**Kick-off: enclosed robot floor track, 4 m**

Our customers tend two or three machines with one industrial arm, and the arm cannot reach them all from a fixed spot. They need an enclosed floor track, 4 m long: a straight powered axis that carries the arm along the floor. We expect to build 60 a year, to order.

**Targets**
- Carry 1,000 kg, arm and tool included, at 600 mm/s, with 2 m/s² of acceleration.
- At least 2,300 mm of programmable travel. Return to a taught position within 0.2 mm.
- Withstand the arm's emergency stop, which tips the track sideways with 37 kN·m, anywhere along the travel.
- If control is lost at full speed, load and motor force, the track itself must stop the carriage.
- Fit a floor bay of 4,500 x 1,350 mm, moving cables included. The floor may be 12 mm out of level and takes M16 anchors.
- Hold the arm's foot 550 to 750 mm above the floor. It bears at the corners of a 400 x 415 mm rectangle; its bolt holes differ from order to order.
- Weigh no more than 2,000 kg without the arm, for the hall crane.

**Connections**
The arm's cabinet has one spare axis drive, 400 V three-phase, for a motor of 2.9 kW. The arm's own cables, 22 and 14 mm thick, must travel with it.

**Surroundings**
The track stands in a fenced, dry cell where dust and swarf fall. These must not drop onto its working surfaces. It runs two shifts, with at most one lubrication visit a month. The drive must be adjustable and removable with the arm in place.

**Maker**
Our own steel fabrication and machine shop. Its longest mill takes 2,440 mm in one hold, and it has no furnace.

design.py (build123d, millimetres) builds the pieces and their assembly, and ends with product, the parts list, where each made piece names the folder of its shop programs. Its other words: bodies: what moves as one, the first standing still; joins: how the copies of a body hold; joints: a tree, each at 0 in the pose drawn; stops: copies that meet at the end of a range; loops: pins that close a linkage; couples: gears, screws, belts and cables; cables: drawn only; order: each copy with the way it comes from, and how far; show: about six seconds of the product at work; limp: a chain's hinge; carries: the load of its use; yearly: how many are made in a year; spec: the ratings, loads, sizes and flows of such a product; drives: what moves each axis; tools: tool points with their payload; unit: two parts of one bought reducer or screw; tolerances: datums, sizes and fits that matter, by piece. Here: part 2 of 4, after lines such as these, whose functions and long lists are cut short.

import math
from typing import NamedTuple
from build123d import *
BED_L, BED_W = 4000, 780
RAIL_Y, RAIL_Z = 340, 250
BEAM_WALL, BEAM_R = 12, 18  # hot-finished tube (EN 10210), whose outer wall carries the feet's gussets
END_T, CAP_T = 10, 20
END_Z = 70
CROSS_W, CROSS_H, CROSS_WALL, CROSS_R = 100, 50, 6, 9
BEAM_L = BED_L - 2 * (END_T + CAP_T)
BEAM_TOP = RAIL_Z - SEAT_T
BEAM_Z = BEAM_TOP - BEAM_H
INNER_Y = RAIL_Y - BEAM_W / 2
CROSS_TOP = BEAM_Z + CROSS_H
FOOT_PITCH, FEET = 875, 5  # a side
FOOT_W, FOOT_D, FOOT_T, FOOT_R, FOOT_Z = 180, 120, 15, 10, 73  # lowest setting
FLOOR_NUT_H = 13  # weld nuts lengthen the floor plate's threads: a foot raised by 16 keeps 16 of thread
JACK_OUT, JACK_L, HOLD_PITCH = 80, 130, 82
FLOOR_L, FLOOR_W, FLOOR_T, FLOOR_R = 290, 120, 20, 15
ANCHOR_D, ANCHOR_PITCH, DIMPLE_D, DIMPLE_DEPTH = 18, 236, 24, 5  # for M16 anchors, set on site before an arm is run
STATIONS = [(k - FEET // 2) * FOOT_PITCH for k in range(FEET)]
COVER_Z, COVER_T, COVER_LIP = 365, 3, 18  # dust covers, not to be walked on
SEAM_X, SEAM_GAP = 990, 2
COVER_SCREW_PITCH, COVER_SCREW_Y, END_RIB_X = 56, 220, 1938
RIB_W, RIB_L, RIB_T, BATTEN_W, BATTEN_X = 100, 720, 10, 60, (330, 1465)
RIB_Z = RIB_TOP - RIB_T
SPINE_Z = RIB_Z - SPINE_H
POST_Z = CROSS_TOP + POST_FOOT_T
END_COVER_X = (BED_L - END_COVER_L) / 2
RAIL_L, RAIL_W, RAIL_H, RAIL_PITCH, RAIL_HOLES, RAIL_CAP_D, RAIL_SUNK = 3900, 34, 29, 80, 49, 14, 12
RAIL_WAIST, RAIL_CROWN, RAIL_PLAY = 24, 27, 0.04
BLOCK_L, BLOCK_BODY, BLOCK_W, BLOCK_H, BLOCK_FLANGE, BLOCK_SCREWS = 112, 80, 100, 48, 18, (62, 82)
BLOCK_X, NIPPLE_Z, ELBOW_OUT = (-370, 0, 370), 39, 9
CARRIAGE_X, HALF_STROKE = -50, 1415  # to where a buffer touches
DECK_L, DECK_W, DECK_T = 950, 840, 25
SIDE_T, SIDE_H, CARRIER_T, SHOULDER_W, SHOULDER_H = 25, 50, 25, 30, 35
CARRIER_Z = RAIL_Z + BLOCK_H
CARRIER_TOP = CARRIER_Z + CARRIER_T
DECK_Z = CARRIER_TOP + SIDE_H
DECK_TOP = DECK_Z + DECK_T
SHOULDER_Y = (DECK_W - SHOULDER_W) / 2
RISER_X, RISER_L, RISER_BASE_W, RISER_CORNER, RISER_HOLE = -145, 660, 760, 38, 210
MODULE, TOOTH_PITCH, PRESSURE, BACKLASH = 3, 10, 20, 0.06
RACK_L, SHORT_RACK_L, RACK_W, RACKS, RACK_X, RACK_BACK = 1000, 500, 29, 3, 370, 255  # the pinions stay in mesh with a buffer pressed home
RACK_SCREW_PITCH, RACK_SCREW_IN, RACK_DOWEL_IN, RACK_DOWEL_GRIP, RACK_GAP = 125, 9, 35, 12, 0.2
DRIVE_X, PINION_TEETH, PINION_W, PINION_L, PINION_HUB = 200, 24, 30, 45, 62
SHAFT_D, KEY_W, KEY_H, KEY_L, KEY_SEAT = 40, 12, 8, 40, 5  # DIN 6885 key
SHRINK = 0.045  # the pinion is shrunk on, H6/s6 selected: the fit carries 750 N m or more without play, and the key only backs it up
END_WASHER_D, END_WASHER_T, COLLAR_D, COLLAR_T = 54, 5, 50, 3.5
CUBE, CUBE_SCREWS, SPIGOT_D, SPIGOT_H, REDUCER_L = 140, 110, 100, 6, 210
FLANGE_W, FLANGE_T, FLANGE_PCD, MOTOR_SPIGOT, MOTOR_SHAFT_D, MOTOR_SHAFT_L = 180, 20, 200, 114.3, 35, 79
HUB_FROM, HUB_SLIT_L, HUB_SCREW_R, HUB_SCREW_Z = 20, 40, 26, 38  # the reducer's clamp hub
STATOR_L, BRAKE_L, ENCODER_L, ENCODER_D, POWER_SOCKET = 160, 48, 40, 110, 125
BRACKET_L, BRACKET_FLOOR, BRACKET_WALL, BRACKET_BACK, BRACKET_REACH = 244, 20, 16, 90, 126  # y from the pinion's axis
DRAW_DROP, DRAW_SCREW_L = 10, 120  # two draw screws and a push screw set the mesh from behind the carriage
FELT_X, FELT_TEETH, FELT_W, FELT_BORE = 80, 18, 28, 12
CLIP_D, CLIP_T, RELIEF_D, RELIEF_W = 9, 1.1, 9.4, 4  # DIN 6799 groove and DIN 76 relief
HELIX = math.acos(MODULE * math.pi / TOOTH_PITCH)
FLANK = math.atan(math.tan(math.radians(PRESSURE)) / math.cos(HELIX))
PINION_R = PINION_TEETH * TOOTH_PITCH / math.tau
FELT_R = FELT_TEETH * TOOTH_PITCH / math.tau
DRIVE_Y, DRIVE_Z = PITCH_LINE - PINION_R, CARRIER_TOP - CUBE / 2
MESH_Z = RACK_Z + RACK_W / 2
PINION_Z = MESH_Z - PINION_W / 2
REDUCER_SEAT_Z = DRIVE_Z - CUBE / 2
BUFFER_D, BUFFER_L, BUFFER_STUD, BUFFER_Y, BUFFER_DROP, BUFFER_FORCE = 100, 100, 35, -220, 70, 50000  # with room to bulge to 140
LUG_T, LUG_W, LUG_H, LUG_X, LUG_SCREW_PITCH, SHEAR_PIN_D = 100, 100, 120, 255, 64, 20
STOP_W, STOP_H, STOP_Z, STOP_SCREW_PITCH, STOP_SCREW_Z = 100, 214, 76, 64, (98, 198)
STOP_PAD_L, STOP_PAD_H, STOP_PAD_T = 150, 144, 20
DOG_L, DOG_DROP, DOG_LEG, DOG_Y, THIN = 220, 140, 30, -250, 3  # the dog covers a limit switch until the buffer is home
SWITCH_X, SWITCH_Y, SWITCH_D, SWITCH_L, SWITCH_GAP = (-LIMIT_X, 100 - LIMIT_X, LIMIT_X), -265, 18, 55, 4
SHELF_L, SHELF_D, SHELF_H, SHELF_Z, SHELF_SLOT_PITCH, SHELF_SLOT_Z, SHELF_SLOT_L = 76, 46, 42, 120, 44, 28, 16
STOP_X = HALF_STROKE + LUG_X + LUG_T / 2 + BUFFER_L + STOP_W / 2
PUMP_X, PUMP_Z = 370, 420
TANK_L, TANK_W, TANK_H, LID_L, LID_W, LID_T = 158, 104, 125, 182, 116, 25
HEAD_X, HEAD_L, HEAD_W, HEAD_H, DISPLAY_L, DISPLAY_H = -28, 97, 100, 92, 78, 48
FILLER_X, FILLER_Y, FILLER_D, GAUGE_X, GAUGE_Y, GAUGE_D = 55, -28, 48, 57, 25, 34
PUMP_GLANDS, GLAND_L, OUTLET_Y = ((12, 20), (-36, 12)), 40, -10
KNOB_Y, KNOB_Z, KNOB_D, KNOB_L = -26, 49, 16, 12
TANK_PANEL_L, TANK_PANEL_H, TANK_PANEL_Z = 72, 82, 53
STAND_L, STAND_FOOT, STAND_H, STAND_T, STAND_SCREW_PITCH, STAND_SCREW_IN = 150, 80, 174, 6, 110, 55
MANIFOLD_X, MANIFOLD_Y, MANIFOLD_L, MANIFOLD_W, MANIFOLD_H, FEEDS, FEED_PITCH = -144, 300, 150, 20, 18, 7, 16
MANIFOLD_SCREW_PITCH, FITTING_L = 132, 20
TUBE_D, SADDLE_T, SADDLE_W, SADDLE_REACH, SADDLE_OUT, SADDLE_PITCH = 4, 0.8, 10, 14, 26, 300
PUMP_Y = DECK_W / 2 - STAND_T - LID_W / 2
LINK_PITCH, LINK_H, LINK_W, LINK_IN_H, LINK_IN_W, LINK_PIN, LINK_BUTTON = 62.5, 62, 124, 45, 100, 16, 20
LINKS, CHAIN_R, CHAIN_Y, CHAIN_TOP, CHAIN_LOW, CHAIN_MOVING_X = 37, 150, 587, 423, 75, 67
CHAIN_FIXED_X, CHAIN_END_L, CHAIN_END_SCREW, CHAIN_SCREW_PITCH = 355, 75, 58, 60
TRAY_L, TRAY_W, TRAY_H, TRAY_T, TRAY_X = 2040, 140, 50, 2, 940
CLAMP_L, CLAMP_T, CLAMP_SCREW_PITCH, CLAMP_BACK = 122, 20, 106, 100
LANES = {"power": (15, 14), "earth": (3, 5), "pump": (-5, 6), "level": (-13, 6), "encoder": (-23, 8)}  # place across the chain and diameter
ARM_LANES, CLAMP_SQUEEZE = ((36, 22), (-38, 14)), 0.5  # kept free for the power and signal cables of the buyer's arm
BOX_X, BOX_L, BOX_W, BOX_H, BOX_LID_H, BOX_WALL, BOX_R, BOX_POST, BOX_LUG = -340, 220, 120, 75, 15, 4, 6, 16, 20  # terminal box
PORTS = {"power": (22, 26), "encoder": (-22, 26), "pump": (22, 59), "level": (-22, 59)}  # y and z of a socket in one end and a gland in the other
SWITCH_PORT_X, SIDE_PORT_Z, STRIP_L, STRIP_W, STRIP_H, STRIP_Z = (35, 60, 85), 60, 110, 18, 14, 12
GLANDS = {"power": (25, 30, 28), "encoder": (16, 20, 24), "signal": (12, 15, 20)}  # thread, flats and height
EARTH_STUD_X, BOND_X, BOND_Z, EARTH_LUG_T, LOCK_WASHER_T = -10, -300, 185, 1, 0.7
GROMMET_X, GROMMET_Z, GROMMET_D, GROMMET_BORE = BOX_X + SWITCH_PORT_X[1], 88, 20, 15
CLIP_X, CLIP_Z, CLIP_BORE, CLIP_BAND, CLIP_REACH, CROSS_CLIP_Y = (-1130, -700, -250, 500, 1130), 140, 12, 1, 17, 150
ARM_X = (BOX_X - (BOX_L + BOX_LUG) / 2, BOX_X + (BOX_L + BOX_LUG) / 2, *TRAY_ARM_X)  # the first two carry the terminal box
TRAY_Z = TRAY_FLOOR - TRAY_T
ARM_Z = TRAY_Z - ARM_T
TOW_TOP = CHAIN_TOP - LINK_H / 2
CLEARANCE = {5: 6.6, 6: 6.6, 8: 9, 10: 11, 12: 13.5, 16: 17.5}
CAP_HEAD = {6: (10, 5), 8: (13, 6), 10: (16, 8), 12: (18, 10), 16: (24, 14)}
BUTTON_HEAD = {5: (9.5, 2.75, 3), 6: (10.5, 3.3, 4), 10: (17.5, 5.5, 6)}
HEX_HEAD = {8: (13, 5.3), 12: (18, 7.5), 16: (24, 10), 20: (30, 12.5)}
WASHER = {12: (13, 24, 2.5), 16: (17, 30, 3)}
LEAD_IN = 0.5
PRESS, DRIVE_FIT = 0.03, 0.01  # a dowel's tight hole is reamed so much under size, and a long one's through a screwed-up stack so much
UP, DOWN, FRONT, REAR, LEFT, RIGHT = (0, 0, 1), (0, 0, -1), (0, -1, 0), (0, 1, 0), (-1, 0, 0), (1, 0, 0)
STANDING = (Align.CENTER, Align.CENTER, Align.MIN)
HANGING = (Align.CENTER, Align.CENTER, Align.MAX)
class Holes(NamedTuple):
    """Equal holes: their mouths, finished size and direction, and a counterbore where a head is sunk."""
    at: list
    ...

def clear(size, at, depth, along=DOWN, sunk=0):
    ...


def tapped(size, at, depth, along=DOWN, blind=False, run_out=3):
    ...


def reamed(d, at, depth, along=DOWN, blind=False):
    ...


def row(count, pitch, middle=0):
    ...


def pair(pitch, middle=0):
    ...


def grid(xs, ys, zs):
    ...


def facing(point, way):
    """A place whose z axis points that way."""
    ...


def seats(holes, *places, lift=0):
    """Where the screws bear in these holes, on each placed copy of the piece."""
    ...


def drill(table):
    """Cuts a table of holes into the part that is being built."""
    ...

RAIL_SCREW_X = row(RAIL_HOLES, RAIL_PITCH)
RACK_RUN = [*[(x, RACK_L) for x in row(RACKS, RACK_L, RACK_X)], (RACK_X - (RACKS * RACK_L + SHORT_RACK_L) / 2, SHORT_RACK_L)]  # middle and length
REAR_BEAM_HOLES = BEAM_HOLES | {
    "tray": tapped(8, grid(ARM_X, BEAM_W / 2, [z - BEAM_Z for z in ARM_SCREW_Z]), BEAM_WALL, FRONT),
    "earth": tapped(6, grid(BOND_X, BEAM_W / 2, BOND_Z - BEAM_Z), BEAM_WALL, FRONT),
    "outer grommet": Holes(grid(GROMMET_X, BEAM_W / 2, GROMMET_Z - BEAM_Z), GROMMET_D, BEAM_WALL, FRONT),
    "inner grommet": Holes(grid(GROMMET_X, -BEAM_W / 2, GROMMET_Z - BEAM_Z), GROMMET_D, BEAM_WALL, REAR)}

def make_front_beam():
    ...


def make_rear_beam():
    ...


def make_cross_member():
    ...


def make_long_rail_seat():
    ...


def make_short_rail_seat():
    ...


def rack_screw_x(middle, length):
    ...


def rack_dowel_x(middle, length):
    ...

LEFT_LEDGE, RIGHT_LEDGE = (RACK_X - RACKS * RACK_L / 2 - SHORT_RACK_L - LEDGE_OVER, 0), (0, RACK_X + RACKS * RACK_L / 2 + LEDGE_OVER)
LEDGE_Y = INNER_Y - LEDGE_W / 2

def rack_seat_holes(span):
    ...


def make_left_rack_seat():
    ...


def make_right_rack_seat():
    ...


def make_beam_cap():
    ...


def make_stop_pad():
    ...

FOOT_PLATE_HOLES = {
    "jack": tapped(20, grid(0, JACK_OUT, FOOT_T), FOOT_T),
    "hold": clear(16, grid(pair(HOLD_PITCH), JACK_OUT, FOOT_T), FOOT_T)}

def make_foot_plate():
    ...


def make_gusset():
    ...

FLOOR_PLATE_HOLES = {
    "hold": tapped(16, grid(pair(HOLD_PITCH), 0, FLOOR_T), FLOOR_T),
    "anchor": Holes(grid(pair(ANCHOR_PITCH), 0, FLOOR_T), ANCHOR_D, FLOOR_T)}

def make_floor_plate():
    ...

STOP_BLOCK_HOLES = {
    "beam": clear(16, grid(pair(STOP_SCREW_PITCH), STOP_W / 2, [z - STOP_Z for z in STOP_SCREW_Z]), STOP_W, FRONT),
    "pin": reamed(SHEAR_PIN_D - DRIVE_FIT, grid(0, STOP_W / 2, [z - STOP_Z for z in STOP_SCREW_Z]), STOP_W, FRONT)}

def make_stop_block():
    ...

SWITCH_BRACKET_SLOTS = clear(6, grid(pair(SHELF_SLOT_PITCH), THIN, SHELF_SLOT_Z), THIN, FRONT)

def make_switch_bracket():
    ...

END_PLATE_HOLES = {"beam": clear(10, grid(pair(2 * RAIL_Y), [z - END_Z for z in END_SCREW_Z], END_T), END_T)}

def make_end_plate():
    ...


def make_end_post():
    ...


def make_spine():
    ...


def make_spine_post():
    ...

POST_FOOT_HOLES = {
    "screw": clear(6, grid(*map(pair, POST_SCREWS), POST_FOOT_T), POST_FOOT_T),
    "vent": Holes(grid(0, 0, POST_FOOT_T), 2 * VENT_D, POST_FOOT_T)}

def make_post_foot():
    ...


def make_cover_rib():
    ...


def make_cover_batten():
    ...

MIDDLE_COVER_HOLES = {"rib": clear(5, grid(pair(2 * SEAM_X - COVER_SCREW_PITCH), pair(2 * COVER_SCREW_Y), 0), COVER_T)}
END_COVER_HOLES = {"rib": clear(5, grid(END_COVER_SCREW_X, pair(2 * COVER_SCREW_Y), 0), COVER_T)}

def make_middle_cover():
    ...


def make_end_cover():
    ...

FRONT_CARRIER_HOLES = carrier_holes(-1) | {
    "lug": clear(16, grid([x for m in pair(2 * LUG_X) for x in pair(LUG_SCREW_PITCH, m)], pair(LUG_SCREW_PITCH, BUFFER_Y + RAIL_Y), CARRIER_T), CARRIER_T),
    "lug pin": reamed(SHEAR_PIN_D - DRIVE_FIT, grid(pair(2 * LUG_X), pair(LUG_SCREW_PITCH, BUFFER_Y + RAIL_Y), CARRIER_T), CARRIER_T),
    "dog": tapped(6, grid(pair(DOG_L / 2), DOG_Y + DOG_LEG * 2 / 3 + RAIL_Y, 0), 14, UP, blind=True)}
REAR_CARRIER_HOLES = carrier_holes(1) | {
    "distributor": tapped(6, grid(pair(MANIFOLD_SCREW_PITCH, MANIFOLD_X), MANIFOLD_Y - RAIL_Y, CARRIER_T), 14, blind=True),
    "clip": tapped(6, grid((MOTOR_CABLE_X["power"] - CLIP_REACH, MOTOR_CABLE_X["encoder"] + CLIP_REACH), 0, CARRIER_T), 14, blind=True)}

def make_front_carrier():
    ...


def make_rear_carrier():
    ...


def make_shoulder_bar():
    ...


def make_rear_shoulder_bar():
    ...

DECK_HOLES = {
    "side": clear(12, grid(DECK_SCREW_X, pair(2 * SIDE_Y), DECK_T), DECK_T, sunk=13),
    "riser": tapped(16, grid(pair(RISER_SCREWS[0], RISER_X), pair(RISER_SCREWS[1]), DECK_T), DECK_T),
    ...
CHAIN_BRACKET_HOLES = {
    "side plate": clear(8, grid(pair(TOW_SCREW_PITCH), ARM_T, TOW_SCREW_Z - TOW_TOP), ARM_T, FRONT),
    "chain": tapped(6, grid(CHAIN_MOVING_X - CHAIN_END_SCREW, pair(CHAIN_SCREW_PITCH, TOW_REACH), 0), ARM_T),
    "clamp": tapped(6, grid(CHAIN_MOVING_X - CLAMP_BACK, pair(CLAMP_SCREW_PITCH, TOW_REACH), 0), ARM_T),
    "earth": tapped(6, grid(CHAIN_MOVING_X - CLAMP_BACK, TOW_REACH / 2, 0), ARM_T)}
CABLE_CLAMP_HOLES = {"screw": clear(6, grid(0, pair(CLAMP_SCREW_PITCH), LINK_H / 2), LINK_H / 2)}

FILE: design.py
def make_cable_clamp():
    with BuildPart() as part:
        Box(CLAMP_T, CLAMP_L, LINK_H / 2, align=STANDING)
        fillet(part.edges().filter_by(Axis.Z), THIN)
        with BuildSketch(Plane.YZ):
            for y, d in (*LANES.values(), *ARM_LANES):
                with Locations((y, 0)):
                    Circle((d - CLAMP_SQUEEZE) / 2)
        extrude(amount=CLAMP_T, both=True, mode=Mode.SUBTRACT)
        drill(CABLE_CLAMP_HOLES)
    return part.part


CLAMP_PLATE_HOLES = {"screw": clear(6, grid(0, pair(CLAMP_SCREW_PITCH), THIN), THIN)}


def make_clamp_plate():
    with BuildPart() as part:
        with BuildSketch():
            RectangleRounded(CLAMP_T, CLAMP_L, THIN)
        extrude(amount=THIN)
        drill(CLAMP_PLATE_HOLES)
    return part.part


# ---------------------------------------------------------------- bought guides and gearing
def rail_section(play=0.0):
    half = [(RAIL_W / 2, 0), (RAIL_W / 2, 9), (RAIL_WAIST / 2, 13), (RAIL_WAIST / 2, 17), (RAIL_W / 2, 22), (RAIL_W / 2, 25.5), (RAIL_CROWN / 2, RAIL_H + 20 * play)]
    with BuildSketch(Plane.YZ) as section:
        Polygon(*[(y + play, z) for y, z in half], *[(-y - play, z) for y, z in reversed(half)], align=None)
    return section.sketch


GUIDE_RAIL_HOLES = {"seat": Holes(grid(RAIL_SCREW_X, 0, RAIL_H), CLEARANCE[8], RAIL_H, head=RAIL_CAP_D, sunk=RAIL_SUNK)}


def make_guide_rail():
    with BuildPart() as part:
        extrude(rail_section(), RAIL_L / 2, both=True)
        drill(GUIDE_RAIL_HOLES)
    return part.part


def make_rail_cap():
    with BuildPart() as part:
        Cylinder(RAIL_CAP_D / 2 + PRESS, 3.5, align=HANGING)  # as pressed in; its crush ribs are left out
        chamfer(part.edges().sort_by(Axis.Z)[0], LEAD_IN)
    return part.part


GUIDE_BLOCK_HOLES = {
    "carrier": tapped(10, grid(pair(BLOCK_SCREWS[0]), pair(BLOCK_SCREWS[1]), BLOCK_H), BLOCK_FLANGE),
    "nipple": tapped(6, grid(BLOCK_L / 2, 0, NIPPLE_Z), 10, LEFT)}


def make_guide_block():
    with BuildPart() as part:
        with Locations((0, 0, BLOCK_H)):
            Box(BLOCK_BODY, BLOCK_W, BLOCK_FLANGE, align=HANGING)
            Box(BLOCK_BODY, 70, BLOCK_H - 7.5, align=HANGING)
        with BuildSketch(Plane.YZ), Locations((0, 27)):  # ball returns and wipers
            RectangleRounded(68, 38, 3)
        extrude(amount=BLOCK_L / 2, both=True)
        extrude(rail_section(RAIL_PLAY), BLOCK_L, both=True, mode=Mode.SUBTRACT)
        drill(GUIDE_BLOCK_HOLES)
    return part.part


def rack_holes(length):
    return {
        "screw": clear(8, grid(rack_screw_x(0, length), -RACK_SCREW_IN, RACK_W / 2), RACK_W, sunk=9),
        "dowel": reamed(8, grid(rack_dowel_x(0, length), -RACK_SCREW_IN, RACK_W / 2), RACK_W)}


def make_rack(length):
    def half_gap(height):
        return TOOTH_PITCH / 4 + height * math.tan(FLANK)

    line, out, root = MODULE - RACK_W, 1.1 * MODULE, -1.25 * MODULE
    with BuildPart() as part:
        Box(length - RACK_GAP, RACK_W, RACK_W, align=(Align.CENTER, Align.MAX, Align.CENTER))
        with BuildSketch(Plane((-RACK_W * math.tan(HELIX), 0, -RACK_W))), GridLocations(TOOTH_PITCH, 0, length // TOOTH_PITCH + 1, 1):
            Polygon((-half_gap(out), line - out), (half_gap(out), line - out), (half_gap(root), line - root), (-half_gap(root), line - root), align=None)
        extrude(amount=2 * RACK_W, dir=(math.sin(HELIX), 0, math.cos(HELIX)), mode=Mode.SUBTRACT)
        drill(rack_holes(length))
    return part.part


def helical_wheel(teeth, width, backlash):
    """Left-hand involute teeth about z, from z = 0 up; at half width a tooth points along y."""
    pitch_r = teeth * TOOTH_PITCH / math.tau
    base_r, tip_r, root_r = pitch_r * math.cos(FLANK), pitch_r + MODULE, pitch_r - 1.25 * MODULE
    twist = width * math.tan(HELIX) / pitch_r

    def point(tooth, side, r):
        roll = math.acos(min(base_r / r, 1))
        half = (TOOTH_PITCH / 2 - backlash) / (2 * pitch_r) + math.tan(FLANK) - FLANK - math.tan(roll) + roll
        angle = math.pi / 2 + twist / 2 + tooth * math.tau / teeth + side * half
        return r * math.cos(angle), r * math.sin(angle)

    radii = [base_r + (tip_r - base_r) * (k / 4) ** 1.5 for k in range(5)]
    with BuildSketch() as section:
        with BuildLine():
            for k in range(teeth):
                for side in (-1, 1):
                    Line(point(k, side, root_r), point(k, side, base_r))
                    Spline(*[point(k, side, r) for r in radii])
                Line(point(k, -1, tip_r), point(k, 1, tip_r))
                Line(point(k, 1, root_r), point(k + 1, -1, root_r))
        make_face()
    return Solid.extrude_linear_with_rotation(section.face(), (0, 0, 0), (0, 0, width), -math.degrees(twist))


def make_pinion():
    wheel = helical_wheel(PINION_TEETH, PINION_W, BACKLASH)
    with BuildPart() as part:
        add(wheel)
        Cylinder(PINION_HUB / 2, PINION_L, align=STANDING)
        with Locations((0, 0, PINION_L)):
            CounterSinkHole((SHAFT_D - SHRINK) / 2, SHAFT_D / 2 + 2 * LEAD_IN, PINION_L, 90)
        Box(SHAFT_D / 2 + KEY_H - KEY_SEAT + 0.3, KEY_W, PINION_L, align=(Align.MIN, Align.CENTER, Align.MIN), mode=Mode.SUBTRACT)
    return part.part


def make_felt_pinion():
    wheel = helical_wheel(FELT_TEETH, FELT_W, BACKLASH)
    with BuildPart() as part:
        add(wheel)
        Hole(FELT_BORE / 2 + 0.05)
    return part.part


def make_key():
    with BuildPart() as part:
        with BuildSketch(Plane.YZ):
            SlotOverall(KEY_L, KEY_W, rotation=90)
        extrude(amount=KEY_H)
    return part.part


FLANGE_SCREWS = pair(FLANGE_PCD / math.sqrt(2))
REDUCER_HOLES = {
    "flange": tapped(10, grid(pair(CUBE_SCREWS), pair(CUBE_SCREWS), -CUBE / 2), 20, UP),
    "motor": tapped(12, grid(-REDUCER_L, FLANGE_SCREWS, FLANGE_SCREWS), FLANGE_T, RIGHT)}
KEY_AT = (SHAFT_D / 2 - KEY_SEAT, 0, PINION_Z - DRIVE_Z + PINION_L / 2)


def make_reducer_case():
    with BuildPart() as part:
        Box(CUBE, CUBE, CUBE)
        chamfer(part.edges().filter_by(Axis.Z), 6)
        Cylinder(SPIGOT_D / 2 - 0.01, CUBE / 2 + SPIGOT_H, align=HANGING)
        chamfer(part.edges().group_by(Axis.Z)[0], 2 * LEAD_IN)
        with BuildSketch(Plane.YZ.offset(-REDUCER_L)):
            RectangleRounded(FLANGE_W, FLANGE_W, 12)
        extrude(amount=FLANGE_T)
        with Locations(facing((-REDUCER_L, 0, 0), RIGHT)):
            Cylinder(68, 85, align=STANDING)  # motor adapter
            Cylinder(62, REDUCER_L - CUBE / 2, align=STANDING)  # planetary stage
            Cylinder(MOTOR_SPIGOT / 2, 5, align=STANDING, mode=Mode.SUBTRACT)
            Cylinder(40, 90, align=STANDING, mode=Mode.SUBTRACT)
            Cylinder(20.03, REDUCER_L, align=STANDING, mode=Mode.SUBTRACT)
        with Locations(facing((HUB_SCREW_Z - REDUCER_L, 0, -HUB_SCREW_R), FRONT)):
            Cylinder(9, CUBE, align=STANDING, mode=Mode.SUBTRACT)  # way in for the clamp hub's screw
        Cylinder(56, 70, mode=Mode.SUBTRACT)  # bevel gear room
        Hole(22.53)
        drill(REDUCER_HOLES)
    return part.part


def make_reducer_output():
    end, shoulder = PINION_Z - DRIVE_Z + 1, PINION_Z - DRIVE_Z + PINION_L
    with BuildPart() as part:
        with BuildSketch(Plane.XZ):
            Polygon((0, end), (SHAFT_D / 2 - 1, end), (SHAFT_D / 2, end + 1), (SHAFT_D / 2, shoulder),
                    (COLLAR_D / 2, shoulder), (COLLAR_D / 2, shoulder + COLLAR_T), (22.5, shoulder + COLLAR_T), (22.5, -34.9), (52, -34.9), (52, -19.8),
                    (30, -11.6), (22.5, -11.6), (22.5, 28), (28, 28), (28, 34.9), (22.5, 34.9), (22.5, CUBE / 2), (0, CUBE / 2), align=None)
        revolve(axis=Axis.Z)
        with BuildSketch(Plane(KEY_AT, (0, 1, 0), RIGHT)):
            SlotOverall(KEY_L, KEY_W, rotation=90)
        extrude(amount=KEY_H, mode=Mode.SUBTRACT)
        drill(REDUCER_OUTPUT_HOLES)
    return part.part


REDUCER_OUTPUT_HOLES = {"end": tapped(16, grid(0, 0, PINION_Z - DRIVE_Z + 1), 36, UP)}  # DIN 332-2 centre hole


REDUCER_INPUT_HOLES = {"clamp": tapped(8, grid(HUB_SCREW_R, 1, HUB_SCREW_Z), 28, REAR)}
HUB_SCREW_HOLE = clear(8, grid(HUB_SCREW_R, -35, HUB_SCREW_Z), 35, REAR, sunk=25)


def make_reducer_input():
    with BuildPart() as part:
        with BuildSketch(Plane.XZ):
            Polygon((MOTOR_SHAFT_D / 2, HUB_FROM), (35, HUB_FROM), (35, 89.9), (20, 89.9), (20, REDUCER_L - 53), (11.3, REDUCER_L - 30), (0, REDUCER_L - 30),
                    (0, MOTOR_SHAFT_L + 2), (MOTOR_SHAFT_D / 2, MOTOR_SHAFT_L + 2), align=None)
        revolve(axis=Axis.Z)
        with Locations((HUB_SCREW_R, 0, HUB_FROM)):
            Box(HUB_SCREW_R, 2, HUB_SLIT_L, align=STANDING, mode=Mode.SUBTRACT)
        drill(REDUCER_INPUT_HOLES | {"head": HUB_SCREW_HOLE})
    return part.part


MOTOR_HOLES = {"flange": clear(12, grid(FLANGE_SCREWS, FLANGE_SCREWS, -FLANGE_T), FLANGE_T, UP)}
ENCODER_SOCKET = STATOR_L + BRAKE_L + ENCODER_L / 2
PLUG_OUT, PLUG_L = 20, 70


def angle_plug(at):
    """Adds an M23 angle socket with its keyed plug, which points to the motor's tail."""
    with Locations(facing(at, FRONT)):
        Box(30, 30, 4, align=STANDING)
        Cylinder(11, PLUG_OUT, align=STANDING)
    with Locations((at[0], at[1] - PLUG_OUT, at[2] - PLUG_L)):
        Cylinder(12, PLUG_L + 14, align=STANDING)
        with Locations((0, 0, 30)):
            Cylinder(14, 18, align=STANDING)


def make_motor_stator():
    with BuildPart() as part:
        with BuildSketch():
            RectangleRounded(FLANGE_W, FLANGE_W, 12)
        extrude(amount=-FLANGE_T)
        with BuildSketch():
            RegularPolygon(FLANGE_W / 2 - 2, 8, major_radius=False, rotation=22.5)
        extrude(amount=-STATOR_L)
        Cylinder(MOTOR_SPIGOT / 2 - 0.01, 3.2, align=STANDING)
        with Locations((0, 0, -25)):
            Cylinder(51, STATOR_L - 45, align=HANGING, mode=Mode.SUBTRACT)
        Hole(20.03)
        angle_plug((0, 2 - FLANGE_W / 2, -POWER_SOCKET))
        drill(MOTOR_HOLES)
    return part.part


def make_motor_brake():
    with BuildPart() as part:
        Cylinder(80, BRAKE_L, align=HANGING)
        chamfer(part.edges().sort_by(Axis.Z)[0], 5)
        Cylinder(61, 12, align=HANGING, mode=Mode.SUBTRACT)
        Hole(21)
    return part.part


def make_motor_encoder():
    with BuildPart() as part:
        with BuildSketch():
            RectangleRounded(ENCODER_D, ENCODER_D, 30)
        extrude(amount=-ENCODER_L)
        fillet(part.edges().group_by(Axis.Z)[0], 4)
        Cylinder(26, 24, align=HANGING, mode=Mode.SUBTRACT)
        angle_plug((0, -ENCODER_D / 2, -ENCODER_L / 2))
    return part.part


def make_motor_rotor():
    tail = STATOR_L + BRAKE_L
    with BuildPart() as part:
        Cylinder(MOTOR_SHAFT_D / 2, MOTOR_SHAFT_L, align=STANDING)
        chamfer(part.edges().sort_by(Axis.Z)[-1], 2 * LEAD_IN)
        Cylinder(20, tail + 10, align=HANGING)
        for start, radius, length in ((25.1, 50, STATOR_L - 45.2), (STATOR_L + 0.3, 59, 11.4), (tail + 10, 24, 2)):  # magnets, brake disc, code disc
            with Locations((0, 0, -start)):
                Cylinder(radius, length, align=HANGING)
    return part.part


# ---------------------------------------------------------------- bought lubrication, stops and electrics
def make_buffer():
    with BuildPart() as part:
        Cylinder(BUFFER_D / 2, BUFFER_L, align=STANDING)
        fillet(part.edges().sort_by(Axis.Z)[-1], 8)
        Cylinder(6, BUFFER_STUD, align=HANGING)
    return part.part


def make_switch():
    with BuildPart() as part:
        Cylinder(SWITCH_D / 2, SWITCH_L, align=HANGING)
        chamfer(part.edges().filter_by(GeomType.CIRCLE), 2 * LEAD_IN)
    return part.part


PUMP_HEAD_HOLES = {"bracket": tapped(6, grid(pair(STAND_SCREW_PITCH), LID_W / 2, LID_T / 2), 15, FRONT)}


def make_pump_head():
    with BuildPart() as part:
        with BuildSketch():
            RectangleRounded(LID_L, LID_W, 10)
        extrude(amount=LID_T)
        fillet(part.edges().group_by(Axis.Z)[-1], 3)
        with BuildSketch(Plane.XY.offset(LID_T)), Locations((HEAD_X, -4)):
            RectangleRounded(HEAD_L, HEAD_W, 5)
        extrude(amount=HEAD_H)
        fillet(part.edges().group_by(Axis.Z)[-1], 4)
        with Locations(*[facing((HEAD_X - HEAD_L / 2, y, LID_T + z), LEFT) for y, z in PUMP_GLANDS]):
            Hole(6, 8)
        with Locations(facing((LID_L / 2, OUTLET_Y, LID_T / 2), RIGHT)):
            Hole(4, 8)
        drill(PUMP_HEAD_HOLES)
    return part.part


def make_pump_tank():
    with BuildPart() as part:
        with BuildSketch():
            RectangleRounded(TANK_L, TANK_W, 14)
        extrude(amount=TANK_H)
        fillet(part.edges().group_by(Axis.Z)[0], 8)
        offset(amount=-3, openings=part.faces().sort_by(Axis.Z)[-1])
        with BuildSketch(Plane.XZ.offset(TANK_W / 2)), Locations((HEAD_X, TANK_PANEL_Z)):  # panel for the rating plate
            RectangleRounded(TANK_PANEL_L, TANK_PANEL_H, 3)
        extrude(amount=1)
    return part.part


def make_pump_works():
    with BuildPart() as part:
        Box(120, 50, 6, align=HANGING)
        for x, stem, radius, height in ((HEAD_X, 12, 30, 45), (45, 4, 14, 24)):  # gear pump with strainer, float switch
            with Locations((x, 0, 12 - TANK_H)):
                Cylinder(stem, TANK_H - 12, align=STANDING)
                Cylinder(radius, height, align=STANDING)
    return part.part


def make_pump_display():
    with BuildPart() as part:
        with BuildSketch():
            RectangleRounded(DISPLAY_L, DISPLAY_H, 3)
        extrude(amount=2)
        with Locations(*grid(pair(32), 9, 2)):
            Box(26, 14, 1, mode=Mode.SUBTRACT)
        with Locations(*grid(row(4, 16), -12, 2)):
            Cylinder(4.5, 2)
    return part.part


def make_pump_filler():
    with BuildPart() as part:
        Cylinder(FILLER_D / 2, 18, align=STANDING)
        fillet(part.edges().sort_by(Axis.Z)[-1], 3)
    return part.part


def make_pump_knob():
    with BuildPart() as part:
        Cylinder(KNOB_D / 2, KNOB_L, align=STANDING)
        fillet(part.edges().sort_by(Axis.Z)[-1], 2)
    return part.part


def make_pump_gauge():
    with BuildPart() as part:
        Cylinder(6, 24, align=STANDING)
        with Locations(facing((0, 0, 34), FRONT)):
            Cylinder(GAUGE_D / 2, 20)
            with Locations((0, 0, 10)):
                Hole(GAUGE_D / 2 - 2, 1.5)
    return part.part


def make_pump_gland():
    with BuildPart() as part:
        Cylinder(6, 8, align=HANGING)
        Cone(8, 5, GLAND_L, align=STANDING)
        with BuildSketch():
            RegularPolygon(9.5, 6, major_radius=False)
        extrude(amount=14)
        Hole(LANES["pump"][1] / 2)
    return part.part


def make_pump_outlet():
    with BuildPart() as part:
        with Locations(facing((0, 0, 0), RIGHT)):
            Cylinder(4, 8, align=HANGING)
            Box(12, 12, 20, align=STANDING)
        with Locations((14, 0, 0)):
            Cylinder(5.5, 20, align=HANGING)
    return part.part


DISTRIBUTOR_HOLES = {"carrier": clear(6, grid(pair(MANIFOLD_SCREW_PITCH), 0, MANIFOLD_H), MANIFOLD_H, sunk=7)}


def make_distributor():
    with BuildPart() as part:
        Box(MANIFOLD_L, MANIFOLD_W, MANIFOLD_H, align=STANDING)
        ports = [facing((x, MANIFOLD_W / 2, MANIFOLD_H / 2), REAR) for x in row(FEEDS, FEED_PITCH)]
        with BuildSketch(*ports, facing((MANIFOLD_L / 2, 0, MANIFOLD_H / 2), RIGHT)):
            RegularPolygon(6, 6, major_radius=False)
        extrude(amount=FITTING_L)
        drill(DISTRIBUTOR_HOLES)
    return part.part


ELBOW_UP = 18


def make_oil_elbow():
    with BuildPart() as part:
        with Locations(facing((0, 0, 0), RIGHT)):
            Cylinder(3, 6, align=HANGING)
            Box(10, 10, ELBOW_OUT + 5, align=STANDING)
        with Locations((ELBOW_OUT, 0, 0)):
            Cylinder(4.5, ELBOW_UP, align=STANDING)
    return part.part


def make_oil_fitting():
    with BuildPart() as part:
        Cylinder(3, 6, align=HANGING)
        with BuildSketch():
            RegularPolygon(5, 6, major_radius=False)
        extrude(amount=FITTING_L)
        Hole(1.25)
    return part.part


def make_tube_saddle():
    with BuildPart() as part:
        with BuildSketch(Plane.XZ):
            with Locations((-SADDLE_W / 2, 0)):
                Rectangle(SADDLE_REACH + SADDLE_W / 2, SADDLE_T, align=Align.MIN)
            with Locations((SADDLE_REACH, 0)):
                Rectangle(3 * TUBE_D + 2 * SADDLE_T, TUBE_D + SADDLE_T, align=(Align.CENTER, Align.MIN))
                Rectangle(3 * TUBE_D, TUBE_D, align=(Align.CENTER, Align.MIN), mode=Mode.SUBTRACT)
        extrude(amount=SADDLE_W / 2, both=True)
        Hole(2.75)
    return part.part


LINK_PLAY, LINK_SWING = 0.2, 24  # a link bends one way only; the stop lugs inside its cheeks are left out
LINK_LEAF = (LINK_W - LINK_IN_W) / 4


def link_leaves(y, eye, hollow, start, end):
    """Adds a leaf to both cheeks of a link: round about its own pivot, hollowed round the neighbour's."""
    for side in (-1, 1):
        with BuildSketch(Plane.XZ.offset(side * y)) as leaf:
            with Locations((start, 0)):
                Rectangle(end - start, LINK_H, align=(Align.MIN, Align.CENTER))
            if eye is not None:
                with Locations((eye, 0)):
                    Circle(LINK_H / 2)
                    Circle(LINK_PIN / 2, mode=Mode.SUBTRACT)
            if hollow is not None:
                with Locations((hollow, 0)):
                    Circle(LINK_H / 2 + LINK_PLAY, mode=Mode.SUBTRACT)
        extrude(leaf.sketch, side * LINK_LEAF)


def make_chain_link():
    with BuildPart() as part:
        link_leaves(LINK_IN_W / 2 + LINK_LEAF, 0, LINK_PITCH, 0, LINK_PITCH - 15)
        link_leaves(LINK_IN_W / 2, LINK_PITCH, 0, 15, LINK_PITCH)
        with Locations(*grid(LINK_PITCH / 2, 0, pair(LINK_IN_H + 4.5))):
            Box(22, LINK_IN_W, 4.5)  # cross bars
    return part.part


CHAIN_END_HOLES = {"screw": clear(6, grid(-CHAIN_END_SCREW, pair(CHAIN_SCREW_PITCH), 5 - LINK_H / 2), 5)}


def chain_end(eye_y, hollow_y):
    with BuildPart() as part:
        link_leaves(eye_y, 0, None, -CHAIN_END_L, 0)
        link_leaves(hollow_y, None, 0, -CHAIN_END_L, -15)
        with Locations((-CHAIN_END_L, 0, -LINK_H / 2)):
            Box(2 * (CHAIN_END_L - CHAIN_END_SCREW), LINK_W, 5, align=(Align.MIN, Align.CENTER, Align.MIN))
        drill(CHAIN_END_HOLES)
    return part.part


def make_chain_fixed_end():
    return chain_end(LINK_IN_W / 2, LINK_IN_W / 2 + LINK_LEAF)


def make_chain_moving_end():
    return chain_end(LINK_IN_W / 2 + LINK_LEAF, LINK_IN_W / 2)


def make_chain_pin():
    with BuildPart() as part:
        Cylinder(LINK_BUTTON / 2, 1, align=STANDING)
        Cylinder(LINK_PIN / 2, LINK_LEAF, align=HANGING)
        Cylinder((LINK_PIN - LINK_PLAY) / 2, 2 * LINK_LEAF, align=HANGING)
    return part.part


SOCKET_NECK, GLAND_NECK = 16, 7
BOX_CORNERS = grid(pair(BOX_L - BOX_POST), pair(BOX_W - BOX_POST), 0)


def ports(end, *names):
    return [(end * BOX_L / 2, *PORTS[name]) for name in names]


BOX_THREADS = {
    "lid": tapped(6, [(x, y, BOX_H) for x, y, _ in BOX_CORNERS], 16),
    "strip": tapped(5, grid(pair(STRIP_L + STRIP_W), 0, STRIP_Z), 10)}
BOX_GLAND_HOLES = {  # tapped with a pitch of 1.5 (EN 60423)
    "power": Holes(ports(1, "power"), GLANDS["power"][0], BOX_WALL, LEFT),
    "encoder": Holes(ports(1, "encoder"), GLANDS["encoder"][0], BOX_WALL, LEFT),
    "pump": Holes(ports(1, "pump", "level"), GLANDS["signal"][0], BOX_WALL, LEFT),
    "switch": Holes(grid(SWITCH_PORT_X, -BOX_W / 2, SIDE_PORT_Z), GLANDS["signal"][0], BOX_WALL, REAR)}
BOX_HOLES = {
    "arm": clear(6, grid(pair(BOX_L + BOX_LUG), pair(BOX_W - BOX_LUG), BOX_WALL), BOX_WALL),
    "big": Holes(ports(-1, "power", "encoder"), 20.5, BOX_WALL, RIGHT),  # M23 sockets with an M20 x 1.5 neck
    "small": Holes(ports(-1, "pump", "level"), 16.5, BOX_WALL, RIGHT),  # M12 sockets with an M16 x 1.5 neck
    "chain earth": clear(6, grid(EARTH_STUD_X, BOX_W / 2, SIDE_PORT_Z), BOX_WALL, FRONT),
    "bed earth": clear(6, grid(EARTH_STUD_X, -BOX_W / 2, SIDE_PORT_Z), BOX_WALL, REAR)}
BOX_LID_HOLES = {"box": clear(6, [(x, y, BOX_LID_H) for x, y, _ in BOX_CORNERS], BOX_LID_H, sunk=7)}


def box_room(plane):
    with BuildSketch(plane) as room:
        Rectangle(BOX_L - 2 * BOX_WALL, BOX_W - 2 * BOX_WALL)
        with Locations(*BOX_CORNERS):
            RectangleRounded(BOX_POST, BOX_POST, THIN, mode=Mode.SUBTRACT)
    return room.sketch


def make_terminal_box():
    with BuildPart() as part:
        for length, height in ((BOX_L, BOX_H), (BOX_L + 2 * BOX_LUG, BOX_WALL)):
            with BuildSketch():
                RectangleRounded(length, BOX_W, BOX_R)
            extrude(amount=height)
        extrude(box_room(Plane.XY.offset(BOX_WALL)), BOX_H, mode=Mode.SUBTRACT)
        with Locations(*grid(pair(STRIP_L + STRIP_W), 0, 0)):
            Cylinder(STRIP_W / 2, STRIP_Z, align=STANDING)
        drill(BOX_THREADS | BOX_GLAND_HOLES | BOX_HOLES)
    return part.part


def make_terminal_lid():
    with BuildPart() as part:
        with BuildSketch():
            RectangleRounded(BOX_L, BOX_W, BOX_R)
        extrude(amount=BOX_LID_H)  # the seal in its rim is left undrawn
        fillet(part.edges().group_by(Axis.Z)[-1], 2)
        extrude(box_room(Plane.XY), BOX_LID_H - BOX_WALL, mode=Mode.SUBTRACT)
        drill(BOX_LID_HOLES)
    return part.part


STRIP_HOLES = {"box": Holes(grid(pair(STRIP_L + STRIP_W), 0, BOX_WALL), 5.5, BOX_WALL)}
TERMINAL_X = row(10, STRIP_L / 10)

def make_terminal_strip():
    with BuildPart() as part:
        Box(STRIP_L + 2 * STRIP_W, STRIP_W, BOX_WALL, align=STANDING)
        with Locations(*grid(TERMINAL_X, 0, 0)):
            Box(STRIP_L / len(TERMINAL_X) - 1, STRIP_W, STRIP_H, align=STANDING)
        drill(STRIP_HOLES)
    return part.part


def make_gland(kind, cable):
    neck, flats, height = GLANDS[kind]
    with BuildPart() as part:
        Cylinder(flats / 2 - 0.5, height, align=STANDING)
        fillet(part.edges().sort_by(Axis.Z)[-1], flats / 6)
        with BuildSketch(Plane.XY, Plane.XY.offset(height / 2)):
            RegularPolygon(flats / 2, 6, major_radius=False)
        extrude(amount=height / 5)
        Cylinder(neck / 2, GLAND_NECK, align=HANGING)
        Hole(LANES[cable][1] / 2)
    return part.part


def make_socket(neck, flats, nose, keys, poles, pin):
    """A panel socket with keys at these angles, which take only its own plug; its threaded neck points to -z."""
    with BuildPart() as part:
        Cylinder(neck / 2, SOCKET_NECK, align=HANGING)
        with BuildSketch():
            RegularPolygon(flats / 2, 6, major_radius=False)
        extrude(amount=5)
        Cylinder(nose / 2, 22, align=STANDING)
        with BuildSketch(Plane.XY.offset(22)):
            Circle(nose / 2 - 1.5)
            with Locations(*[Rot(Z=angle) * Pos(nose / 2 - 1.5, 0) for angle in keys]):
                Rectangle(2, 2, mode=Mode.SUBTRACT)
            with PolarLocations(nose / 3 - 1.5, poles):  # all pins on one circle
                Circle(pin / 2, mode=Mode.SUBTRACT)
        extrude(amount=-12, mode=Mode.SUBTRACT)
    return part.part


def make_cable_clip(bore):
    with BuildPart() as part:
        with BuildSketch(Plane.XZ):
            with Locations((-7, 0)):
                Rectangle(CLIP_REACH + 7, 2, align=Align.MIN)
            with Locations((CLIP_REACH, bore / 2 + CLIP_BAND)):
                Circle(bore / 2 + CLIP_BAND)
                Circle(bore / 2, mode=Mode.SUBTRACT)
        extrude(amount=6, both=True)
        Hole(CLEARANCE[6] / 2)
    return part.part


def make_earth_lug():
    with BuildPart() as part:
        with BuildSketch():
            Circle(6)
            Rectangle(18, 7, align=(Align.MIN, Align.CENTER))
            Circle(3.2, mode=Mode.SUBTRACT)
        extrude(amount=EARTH_LUG_T)
        with Locations((10, 0, 0)):
            Box(10, 7, 7, align=(Align.MIN, Align.CENTER, Align.MIN))
    return part.part


def make_grommet():
    with BuildPart() as part:
        Cylinder(GROMMET_D / 2, BEAM_WALL, align=HANGING)
        with Locations((0, 0, 1), (0, 0, -BEAM_WALL - 1)):
            Cylinder(GROMMET_D / 2 + 1.5, 2)
        Hole(GROMMET_BORE / 2)
    return part.part


# ---------------------------------------------------------------- fasteners
def make_cap_screw(size, length):
    head, key = CAP_HEAD[size]
    with BuildPart() as part:
        Cylinder(size / 2, length, align=HANGING)
        Cylinder(head / 2, size, align=STANDING)
        chamfer(part.edges().sort_by(Axis.Z)[-1], size / 10)
        with BuildSketch(Plane.XY.offset(size)):
            RegularPolygon(key / 2, 6, major_radius=False)
        extrude(amount=-0.55 * size, mode=Mode.SUBTRACT)
    return part.part


def make_button_screw(size, length):
    head, height, key = BUTTON_HEAD[size]
    with BuildPart() as part:
        with BuildSketch(Plane.XZ):
            with BuildLine():
                rim, crown = (head / 2, 0.15 * height), (0.6 * key, height)
                Polyline(crown, (0, height), (0, -length), (size / 2, -length), (size / 2, 0), (head / 2, 0), rim)
                RadiusArc(crown, rim, head / 2)
            make_face()
        revolve(axis=Axis.Z)
        with BuildSketch(Plane.XY.offset(height)):
            RegularPolygon(key / 2, 6, major_radius=False)
        extrude(amount=-0.6 * height, mode=Mode.SUBTRACT)
    return part.part


def make_hex_bolt(size, length):
    flats, height = HEX_HEAD[size]
    with BuildPart() as part:
        with BuildSketch():
            RegularPolygon(flats / 2, 6, major_radius=False)
        extrude(amount=height)
        Cone(flats / 2 + 1.7 * height, 0.48 * flats, height, align=STANDING, mode=Mode.INTERSECT)
        Cylinder(size / 2, length, align=HANGING)
        chamfer(part.edges().sort_by(Axis.Z)[0], 0.6)
    return part.part


def make_nut(size, flats, height):
    with BuildPart() as part:
        with BuildSketch():
            RegularPolygon(flats / 2, 6, major_radius=False)
            Circle(size / 2, mode=Mode.SUBTRACT)
        extrude(amount=height)
    return part.part


def make_washer(bore, outside, thickness):
    with BuildPart() as part:
        Cylinder(outside / 2, thickness, align=STANDING)
        Hole(bore / 2)
    return part.part


def make_lock_washer():
    with BuildPart() as part:
        with BuildSketch():
            Circle(5.5)
            Circle(3.2, mode=Mode.SUBTRACT)
            with PolarLocations(5.5, 8):
                Rectangle(2.4, 1.5, mode=Mode.SUBTRACT)
        extrude(amount=LOCK_WASHER_T)
    return part.part


def make_dowel(d, length):
    with BuildPart() as part:
        Cylinder(d / 2, length, align=STANDING)
        chamfer(part.edges().filter_by(GeomType.CIRCLE), d / 10)
    return part.part


def make_e_clip():
    with BuildPart() as part:
        Cylinder(9.25, CLIP_T, align=STANDING)
        Hole(CLIP_D / 2)
        Box(10, 7.6, CLIP_T, align=(Align.MIN, Align.CENTER, Align.MIN), mode=Mode.SUBTRACT)
    return part.part


# ---------------------------------------------------------------- the chain's lie
def chain_lie(travel=0):
    """Pivots (x, z) and link headings from the fixed end: flat in the tray, round the loop, and up a shallow arch to the carriage."""
    length, upper, arch = LINKS * LINK_PITCH, LINKS * LINK_PITCH / 2, 0.1

    def heading(s):
        left = length - s
        return max(math.pi - arch * min(left / upper, 1) - max(left - upper, 0) / CHAIN_R, 0)

    for _ in range(80):
        headings = [sum(heading((k + f) * LINK_PITCH) for f in row(8, 1 / 8, 0.5)) / 8 for k in range(LINKS)]
        pivots = [(CHAIN_FIXED_X, CHAIN_LOW)]
        for a in headings:
            pivots.append((pivots[-1][0] + LINK_PITCH * math.cos(a), pivots[-1][1] + LINK_PITCH * math.sin(a)))
        arch += (CHAIN_TOP - pivots[-1][1]) / upper
        upper += (pivots[-1][0] - CARRIAGE_X - CHAIN_MOVING_X - travel) / 2
    return pivots, [math.degrees(a) for a in headings]


PIVOTS, HEADINGS = chain_lie()

# ---------------------------------------------------------------- places
HALF_TURN = [Rot(Z=180), Rot()]
UPRIGHT_X = Plane.YZ.location
ON_CARRIAGE = Pos(CARRIAGE_X, 0, 0)
ON_RISER = ON_CARRIAGE * Pos(RISER_X, 0, 0)
AT_FEET = [turn * Pos(x, BED_W / 2, FOOT_Z) for turn in HALF_TURN for x in STATIONS]
AT_JACKS = [foot * Pos(0, JACK_OUT, -FOOT_Z) for foot in AT_FEET]
# the rear feet have their lock nuts on top, where a ring spanner passes over the chain tray
AT_JACK_NUTS = [*[jack * facing((0, 0, FOOT_Z), DOWN) for jack in AT_JACKS[:FEET]], *[jack * Pos(Z=FOOT_Z + FOOT_T) for jack in AT_JACKS[FEET:]]]
AT_FRONT_BEAM, AT_REAR_BEAM = [Pos(0, y, BEAM_Z) for y in pair(2 * RAIL_Y)]
AT_CROSS = [Pos(x, 0, BEAM_Z) for x in STATIONS]
AT_RAILS = [Pos(0, y, RAIL_Z) for y in pair(2 * RAIL_Y)]
AT_SEATS = [turn * Pos(0, RAIL_Y, BEAM_TOP) for turn in HALF_TURN]
AT_LEDGE = Pos(0, LEDGE_Y, CROSS_TOP)
AT_RACKS = [Pos(x, RACK_BACK, MESH_Z) for x, _ in RACK_RUN]
AT_RACK_SCREWS = [seat for place, (_, length) in zip(AT_RACKS, RACK_RUN) for seat in seats(rack_holes(length)["screw"], place)]
AT_STOPS = [Pos(x, BUFFER_Y, STOP_Z) for x in pair(2 * STOP_X)]
AT_SHELVES = [Pos(x, -INNER_Y, SHELF_Z) for x in SWITCH_X]
SWITCH_TOP = CARRIER_Z - DOG_DROP - SWITCH_GAP
AT_ENDS = [turn * Pos(BED_L / 2 - END_T, 0, END_Z) * UPRIGHT_X for turn in HALF_TURN]
AT_POST_FEET = [Pos(x, 0, CROSS_TOP) for x in STATIONS]
AT_MIDDLE_COVER = Pos(0, 0, COVER_Z)
AT_END_COVERS = [turn * Pos(END_COVER_X, 0, COVER_Z) for turn in HALF_TURN]
AT_BLOCKS = [ON_CARRIAGE * rail * Pos(x, 0, 0) for rail in AT_RAILS for x in BLOCK_X]
AT_FRONT_CARRIER, AT_REAR_CARRIER = [ON_CARRIAGE * Pos(0, y, CARRIER_Z) for y in pair(2 * RAIL_Y)]
AT_SHOULDERS = [ON_CARRIAGE * turn * Pos(0, SHOULDER_Y, CARRIER_Z - SHOULDER_H) for turn in HALF_TURN]
AT_DECK = ON_CARRIAGE * Pos(0, 0, DECK_Z)
AT_LUGS = [ON_CARRIAGE * Pos(0, BUFFER_Y, CARRIER_Z) * turn * Pos(LUG_X, 0, 0) for turn in HALF_TURN]
AT_DOG = ON_CARRIAGE * Pos(0, DOG_Y, CARRIER_Z)
ON_PINION_AXIS = ON_CARRIAGE * Pos(DRIVE_X, DRIVE_Y, 0)
ON_FELT_AXIS = ON_PINION_AXIS * Pos(FELT_X, PINION_R - FELT_R, 0)
AT_REDUCER = ON_PINION_AXIS * Pos(Z=DRIVE_Z)
AT_MOTOR = AT_REDUCER * facing((-REDUCER_L, 0, 0), RIGHT)
AT_BRACKET = ON_PINION_AXIS * Pos(Z=REDUCER_SEAT_Z)
PUSH_PROUD = DRIVE_Y + BRACKET_REACH + DRAW_SCREW_L - DECK_W / 2
AT_RISER_BASE = ON_RISER * Pos(Z=DECK_TOP)
AT_STAND = ON_CARRIAGE * Pos(PUMP_X, DECK_W / 2, DECK_TOP)
AT_PUMP = ON_CARRIAGE * Pos(PUMP_X, PUMP_Y, PUMP_Z + TANK_H)
AT_GLANDS = [AT_PUMP * facing((HEAD_X - HEAD_L / 2, y, LID_T + z), LEFT) for y, z in PUMP_GLANDS]
AT_OUTLET = AT_PUMP * Pos(LID_L / 2, OUTLET_Y, LID_T / 2)
AT_MANIFOLD = ON_CARRIAGE * Pos(MANIFOLD_X, MANIFOLD_Y, CARRIER_TOP)
AT_TOW = ON_CARRIAGE * Pos(0, DECK_W / 2, TOW_TOP)
AT_ARMS = [Pos(x, BED_W / 2, ARM_Z) for x in ARM_X]
AT_TRAY = Pos(TRAY_X, CHAIN_Y, TRAY_Z)
AT_BOX = Pos(BOX_X, CHAIN_Y, TRAY_Z)
AT_BIG_SOCKETS, AT_SMALL_SOCKETS = seats(BOX_HOLES["big"], AT_BOX), seats(BOX_HOLES["small"], AT_BOX)
AT_CHAIN_ENDS = [Pos(CHAIN_FIXED_X, CHAIN_Y, CHAIN_LOW), ON_CARRIAGE * Pos(CHAIN_MOVING_X, CHAIN_Y, CHAIN_TOP)]
AT_CLAMPS = [end * Pos(-CLAMP_BACK, 0, 0) for end in AT_CHAIN_ENDS]
AT_CLAMP_PLATES = [clamp * Pos(Z=LINK_H / 2) for clamp in AT_CLAMPS]
AT_LINKS = [Pos(x, CHAIN_Y, z) * Rot(Y=-a) for (x, z), a in zip(PIVOTS, HEADINGS)]
AT_BED_CLIPS = [*[Plane((x, -INNER_Y, CLIP_Z), DOWN, REAR).location for x in CLIP_X],
                *[Plane((-CROSS_W / 2, y, GROMMET_Z - CLIP_REACH), UP, LEFT).location for y in pair(2 * CROSS_CLIP_Y)]]
AT_CARRIER_CLIPS = [seat * turn for seat, turn in zip(seats(REAR_CARRIER_HOLES["clip"], AT_REAR_CARRIER), reversed(HALF_TURN))]
AT_SADDLES = [seats(FRONT_CARRIER_HOLES["saddle"], AT_FRONT_CARRIER)[0] * Rot(Z=-90), seats(REAR_CARRIER_HOLES["saddle"], AT_REAR_CARRIER)[0] * Rot(Z=90),
              *seats(DECK_HOLES["saddle"], AT_DECK)]
AT_EARTHS = [seats(holes, place)[0] * Rot(Z=angle) for holes, place, angle in (
    (BOX_HOLES["chain earth"], AT_BOX, 0), (BOX_HOLES["bed earth"], AT_BOX, 180), (REAR_BEAM_HOLES["earth"], AT_REAR_BEAM, 180), (CHAIN_BRACKET_HOLES["earth"], AT_TOW, 180))]
IN_BOX_EARTHS = [stud * facing((0, 0, -BOX_WALL), DOWN) * Rot(Z=180) for stud in AT_EARTHS[:2]]

# Cap screws are class 12.9, hexagon screws 10.9. All on the carriage, racks and stops go in with thread locker; the pinion screw takes only 35 N m.
# The hold-down screws draw the foot over its levelling screw: they take only 40 N m, with thread locker, and the levelling nuts 100 N m.
SCREWS = {  # standard, thread, length
    "Levelling screw": ("ISO4017", 20, JACK_L), "Hold-down screw": ("ISO4762", 16, 90), "Rail screw": ("ISO4762", 8, 35), "Rack screw": ("ISO4762", 8, 35),
    "Stop screw": ("ISO4762", 16, 130), "Switch screw": ("ISO4762", 6, 12), "Clip screw": ("ISO4762", 6, 10), "End screw": ("ISO7380", 10, 25),
    "Post screw": ("ISO4762", 6, 20), "Cover screw": ("ISO7380", 5, 12), "Block screw": ("ISO4762", 10, 30), "Shoulder screw": ("ISO4762", 8, 40),
    "Deck screw": ("ISO4762", 12, 80), "Tie screw": ("ISO4762", 12, 110), "Lug screw": ("ISO4762", 16, 50), "Dog screw": ("ISO4762", 6, 12), "Reducer screw": ("ISO4762", 10, 25),
    "Motor screw": ("ISO4762", 12, 40), "Bracket screw": ("ISO4017", 12, 55), "Pinion screw": ("ISO4017", 16, 35), "Push screw": ("ISO4017", 8, DRAW_SCREW_L),
    "Draw screw": ("ISO4017", 8, DRAW_SCREW_L), "Riser screw": ("ISO4762", 16, 35), "Pump bracket screw": ("ISO4762", 8, 20),
    "Pump screw": ("ISO4762", 6, 16), "Distributor screw": ("ISO4762", 6, 20), "Chain bracket screw": ("ISO4762", 8, 20), "Arm screw": ("ISO4762", 8, 16),
    "Tray screw": ("ISO7380", 6, 10), "Chain screw": ("ISO4762", 6, 16), "Clamp screw": ("ISO4762", 6, 75), "Box screw": ("ISO4762", 6, 12), "Lid screw": ("ISO4762", 6, 20),
    "Strip screw": ("ISO7380", 5, 12), "Earth screw": ("ISO4762", 6, 16), "Hub screw": ("ISO4762", 8, 25), "Saddle screw": ("ISO7380", 5, 8)}


def screws(name, places):
    standard, size, length = SCREWS[name]
    screw = {"ISO4762": make_cap_screw, "ISO7380": make_button_screw, "ISO4017": make_hex_bolt}[standard](size, length)
    return copies(screw, places)


def flush_pins(d, length, holes, *places):
    return copies(make_dowel(d, length), seats(holes, *places, lift=-length))


def copies(piece, places):
    return [place * piece for place in places]


if __name__ == "__main__":
    assembly = Compound(children=[
        AT_FRONT_BEAM * make_front_beam(),  # Front beam-1
        AT_REAR_BEAM * make_rear_beam(),  # Rear beam-1
        *copies(make_cross_member(), AT_CROSS),  # Cross member
        *copies(make_long_rail_seat(), AT_SEATS),  # Long rail seat
        *copies(make_short_rail_seat(), AT_SEATS),  # Short rail seat
        AT_LEDGE * make_left_rack_seat(),  # Left rack seat-1
        AT_LEDGE * make_right_rack_seat(),  # Right rack seat-1
        *copies(make_beam_cap(), [Pos(0, y, BEAM_Z) * turn * Pos(BEAM_L / 2, 0, 0) * UPRIGHT_X for y in pair(2 * RAIL_Y) for turn in HALF_TURN]),  # Beam cap
        *copies(make_stop_pad(), [Plane((way[0] * STOP_X, -INNER_Y, STOP_Z + STOP_PAD_H / 2), way, REAR).location for way in (LEFT, RIGHT)]),  # Stop pad
        *copies(make_foot_plate(), AT_FEET),  # Foot plate
        *copies(make_gusset(), [foot * Pos(x, 0, FOOT_T) * UPRIGHT_X for foot in AT_FEET for x in (-FOOT_W / 2, FOOT_W / 2 - FOOT_T)]),  # Gusset
        *copies(make_floor_plate(), AT_JACKS),  # Floor plate
        *copies(make_nut(16, 24, FLOOR_NUT_H), seats(FLOOR_PLATE_HOLES["hold"], *AT_JACKS)),  # Floor nut
        *screws("Levelling screw", [jack * Pos(Z=FLOOR_T - DIMPLE_DEPTH + JACK_L) for jack in AT_JACKS]),  # Levelling screw
        *copies(make_nut(20, 30, 18), AT_JACK_NUTS),  # Levelling nut
        *copies(make_washer(*WASHER[16]), seats(FOOT_PLATE_HOLES["hold"], *AT_FEET)),  # Hold-down washer
        *screws("Hold-down screw", seats(FOOT_PLATE_HOLES["hold"], *AT_FEET, lift=WASHER[16][2])),  # Hold-down screw
        *copies(make_guide_rail(), AT_RAILS),  # Guide rail
        *screws("Rail screw", seats(GUIDE_RAIL_HOLES["seat"], *AT_RAILS)),  # Rail screw
        *copies(make_rail_cap(), seats(GUIDE_RAIL_HOLES["seat"], *AT_RAILS, lift=RAIL_SUNK)),  # Rail cap
        *copies(make_rack(RACK_L), AT_RACKS[:RACKS]),  # Rack
        AT_RACKS[RACKS] * make_rack(SHORT_RACK_L),  # Short rack-1
        *screws("Rack screw", AT_RACK_SCREWS),  # Rack screw
        *copies(make_dowel(8, 40), [seat for span in (LEFT_LEDGE, RIGHT_LEDGE) for seat in seats(rack_seat_holes(span)["dowel"], AT_LEDGE, lift=-RACK_DOWEL_GRIP)]),  # Rack dowel
        *copies(make_stop_block(), AT_STOPS),  # Stop block
        *screws("Stop screw", seats(STOP_BLOCK_HOLES["beam"], *AT_STOPS)),  # Stop screw
        *flush_pins(SHEAR_PIN_D, STOP_W + STOP_PAD_T, STOP_BLOCK_HOLES["pin"], *AT_STOPS),  # Stop pin
        *copies(make_switch_bracket(), AT_SHELVES),  # Switch bracket
        *screws("Switch screw", seats(SWITCH_BRACKET_SLOTS, *AT_SHELVES)),  # Switch screw
        *copies(make_switch(), [Pos(x, SWITCH_Y, SWITCH_TOP) for x in SWITCH_X]),  # Switch
        *copies(make_nut(SWITCH_D, 24, 4), [Pos(x, SWITCH_Y, z) for z in (SHELF_Z + THIN, SHELF_Z - 4) for x in SWITCH_X]),  # Switch nut
        *copies(make_cable_clip(CLIP_BORE), AT_BED_CLIPS),  # Cable clip
        AT_CARRIER_CLIPS[0] * make_cable_clip(LANES["power"][1]),  # Power clip-1
        AT_CARRIER_CLIPS[1] * make_cable_clip(LANES["encoder"][1]),  # Signal clip-1
        *screws("Clip screw", [clip * Pos(Z=2) for clip in AT_BED_CLIPS + AT_CARRIER_CLIPS]),  # Clip screw
        *copies(make_grommet(), [facing((GROMMET_X, INNER_Y, GROMMET_Z), FRONT), facing((GROMMET_X, BED_W / 2, GROMMET_Z), REAR)]),  # Grommet
        *copies(make_end_plate(), AT_ENDS),  # End plate
        *copies(make_end_post(), [Pos(x, y, BEAM_TOP) for x in pair(BEAM_L + CAP_T) for y in pair(2 * RAIL_Y)]),  # End post
        *screws("End screw", seats(END_PLATE_HOLES["beam"], *AT_ENDS)),  # End screw
        Pos(0, 0, SPINE_Z) * make_spine(),  # Spine-1
        *copies(make_spine_post(), [Pos(x, 0, POST_Z) for x in STATIONS]),  # Spine post
        *copies(make_post_foot(), AT_POST_FEET),  # Post foot
        *screws("Post screw", seats(POST_FOOT_HOLES["screw"], *AT_POST_FEET)),  # Post screw
        *copies(make_cover_rib(), [turn * Pos(x, 0, RIB_Z) for turn in HALF_TURN for x in (SEAM_X, END_RIB_X)]),  # Cover rib
        *copies(make_cover_batten(), [turn * Pos(x, 0, RIB_Z) for turn in HALF_TURN for x in BATTEN_X]),  # Cover batten
        AT_MIDDLE_COVER * make_middle_cover(),  # Middle cover-1
        *copies(make_end_cover(), AT_END_COVERS),  # End cover
        *screws("Cover screw", seats(MIDDLE_COVER_HOLES["rib"], AT_MIDDLE_COVER) + seats(END_COVER_HOLES["rib"], *AT_END_COVERS)),  # Cover screw
        *copies(make_guide_block(), AT_BLOCKS),  # Guide block
        *copies(make_oil_elbow(), [block * Pos(BLOCK_L / 2, 0, NIPPLE_Z) for block in AT_BLOCKS]),  # Oil elbow
        AT_FRONT_CARRIER * make_front_carrier(),  # Front carrier-1
        AT_REAR_CARRIER * make_rear_carrier(),  # Rear carrier-1
        *screws("Block screw", seats(REAR_CARRIER_HOLES["block"], AT_FRONT_CARRIER, AT_REAR_CARRIER)),  # Block screw
        AT_SHOULDERS[0] * make_shoulder_bar(),  # Shoulder bar-1
        AT_SHOULDERS[1] * make_rear_shoulder_bar(),  # Rear shoulder bar-1
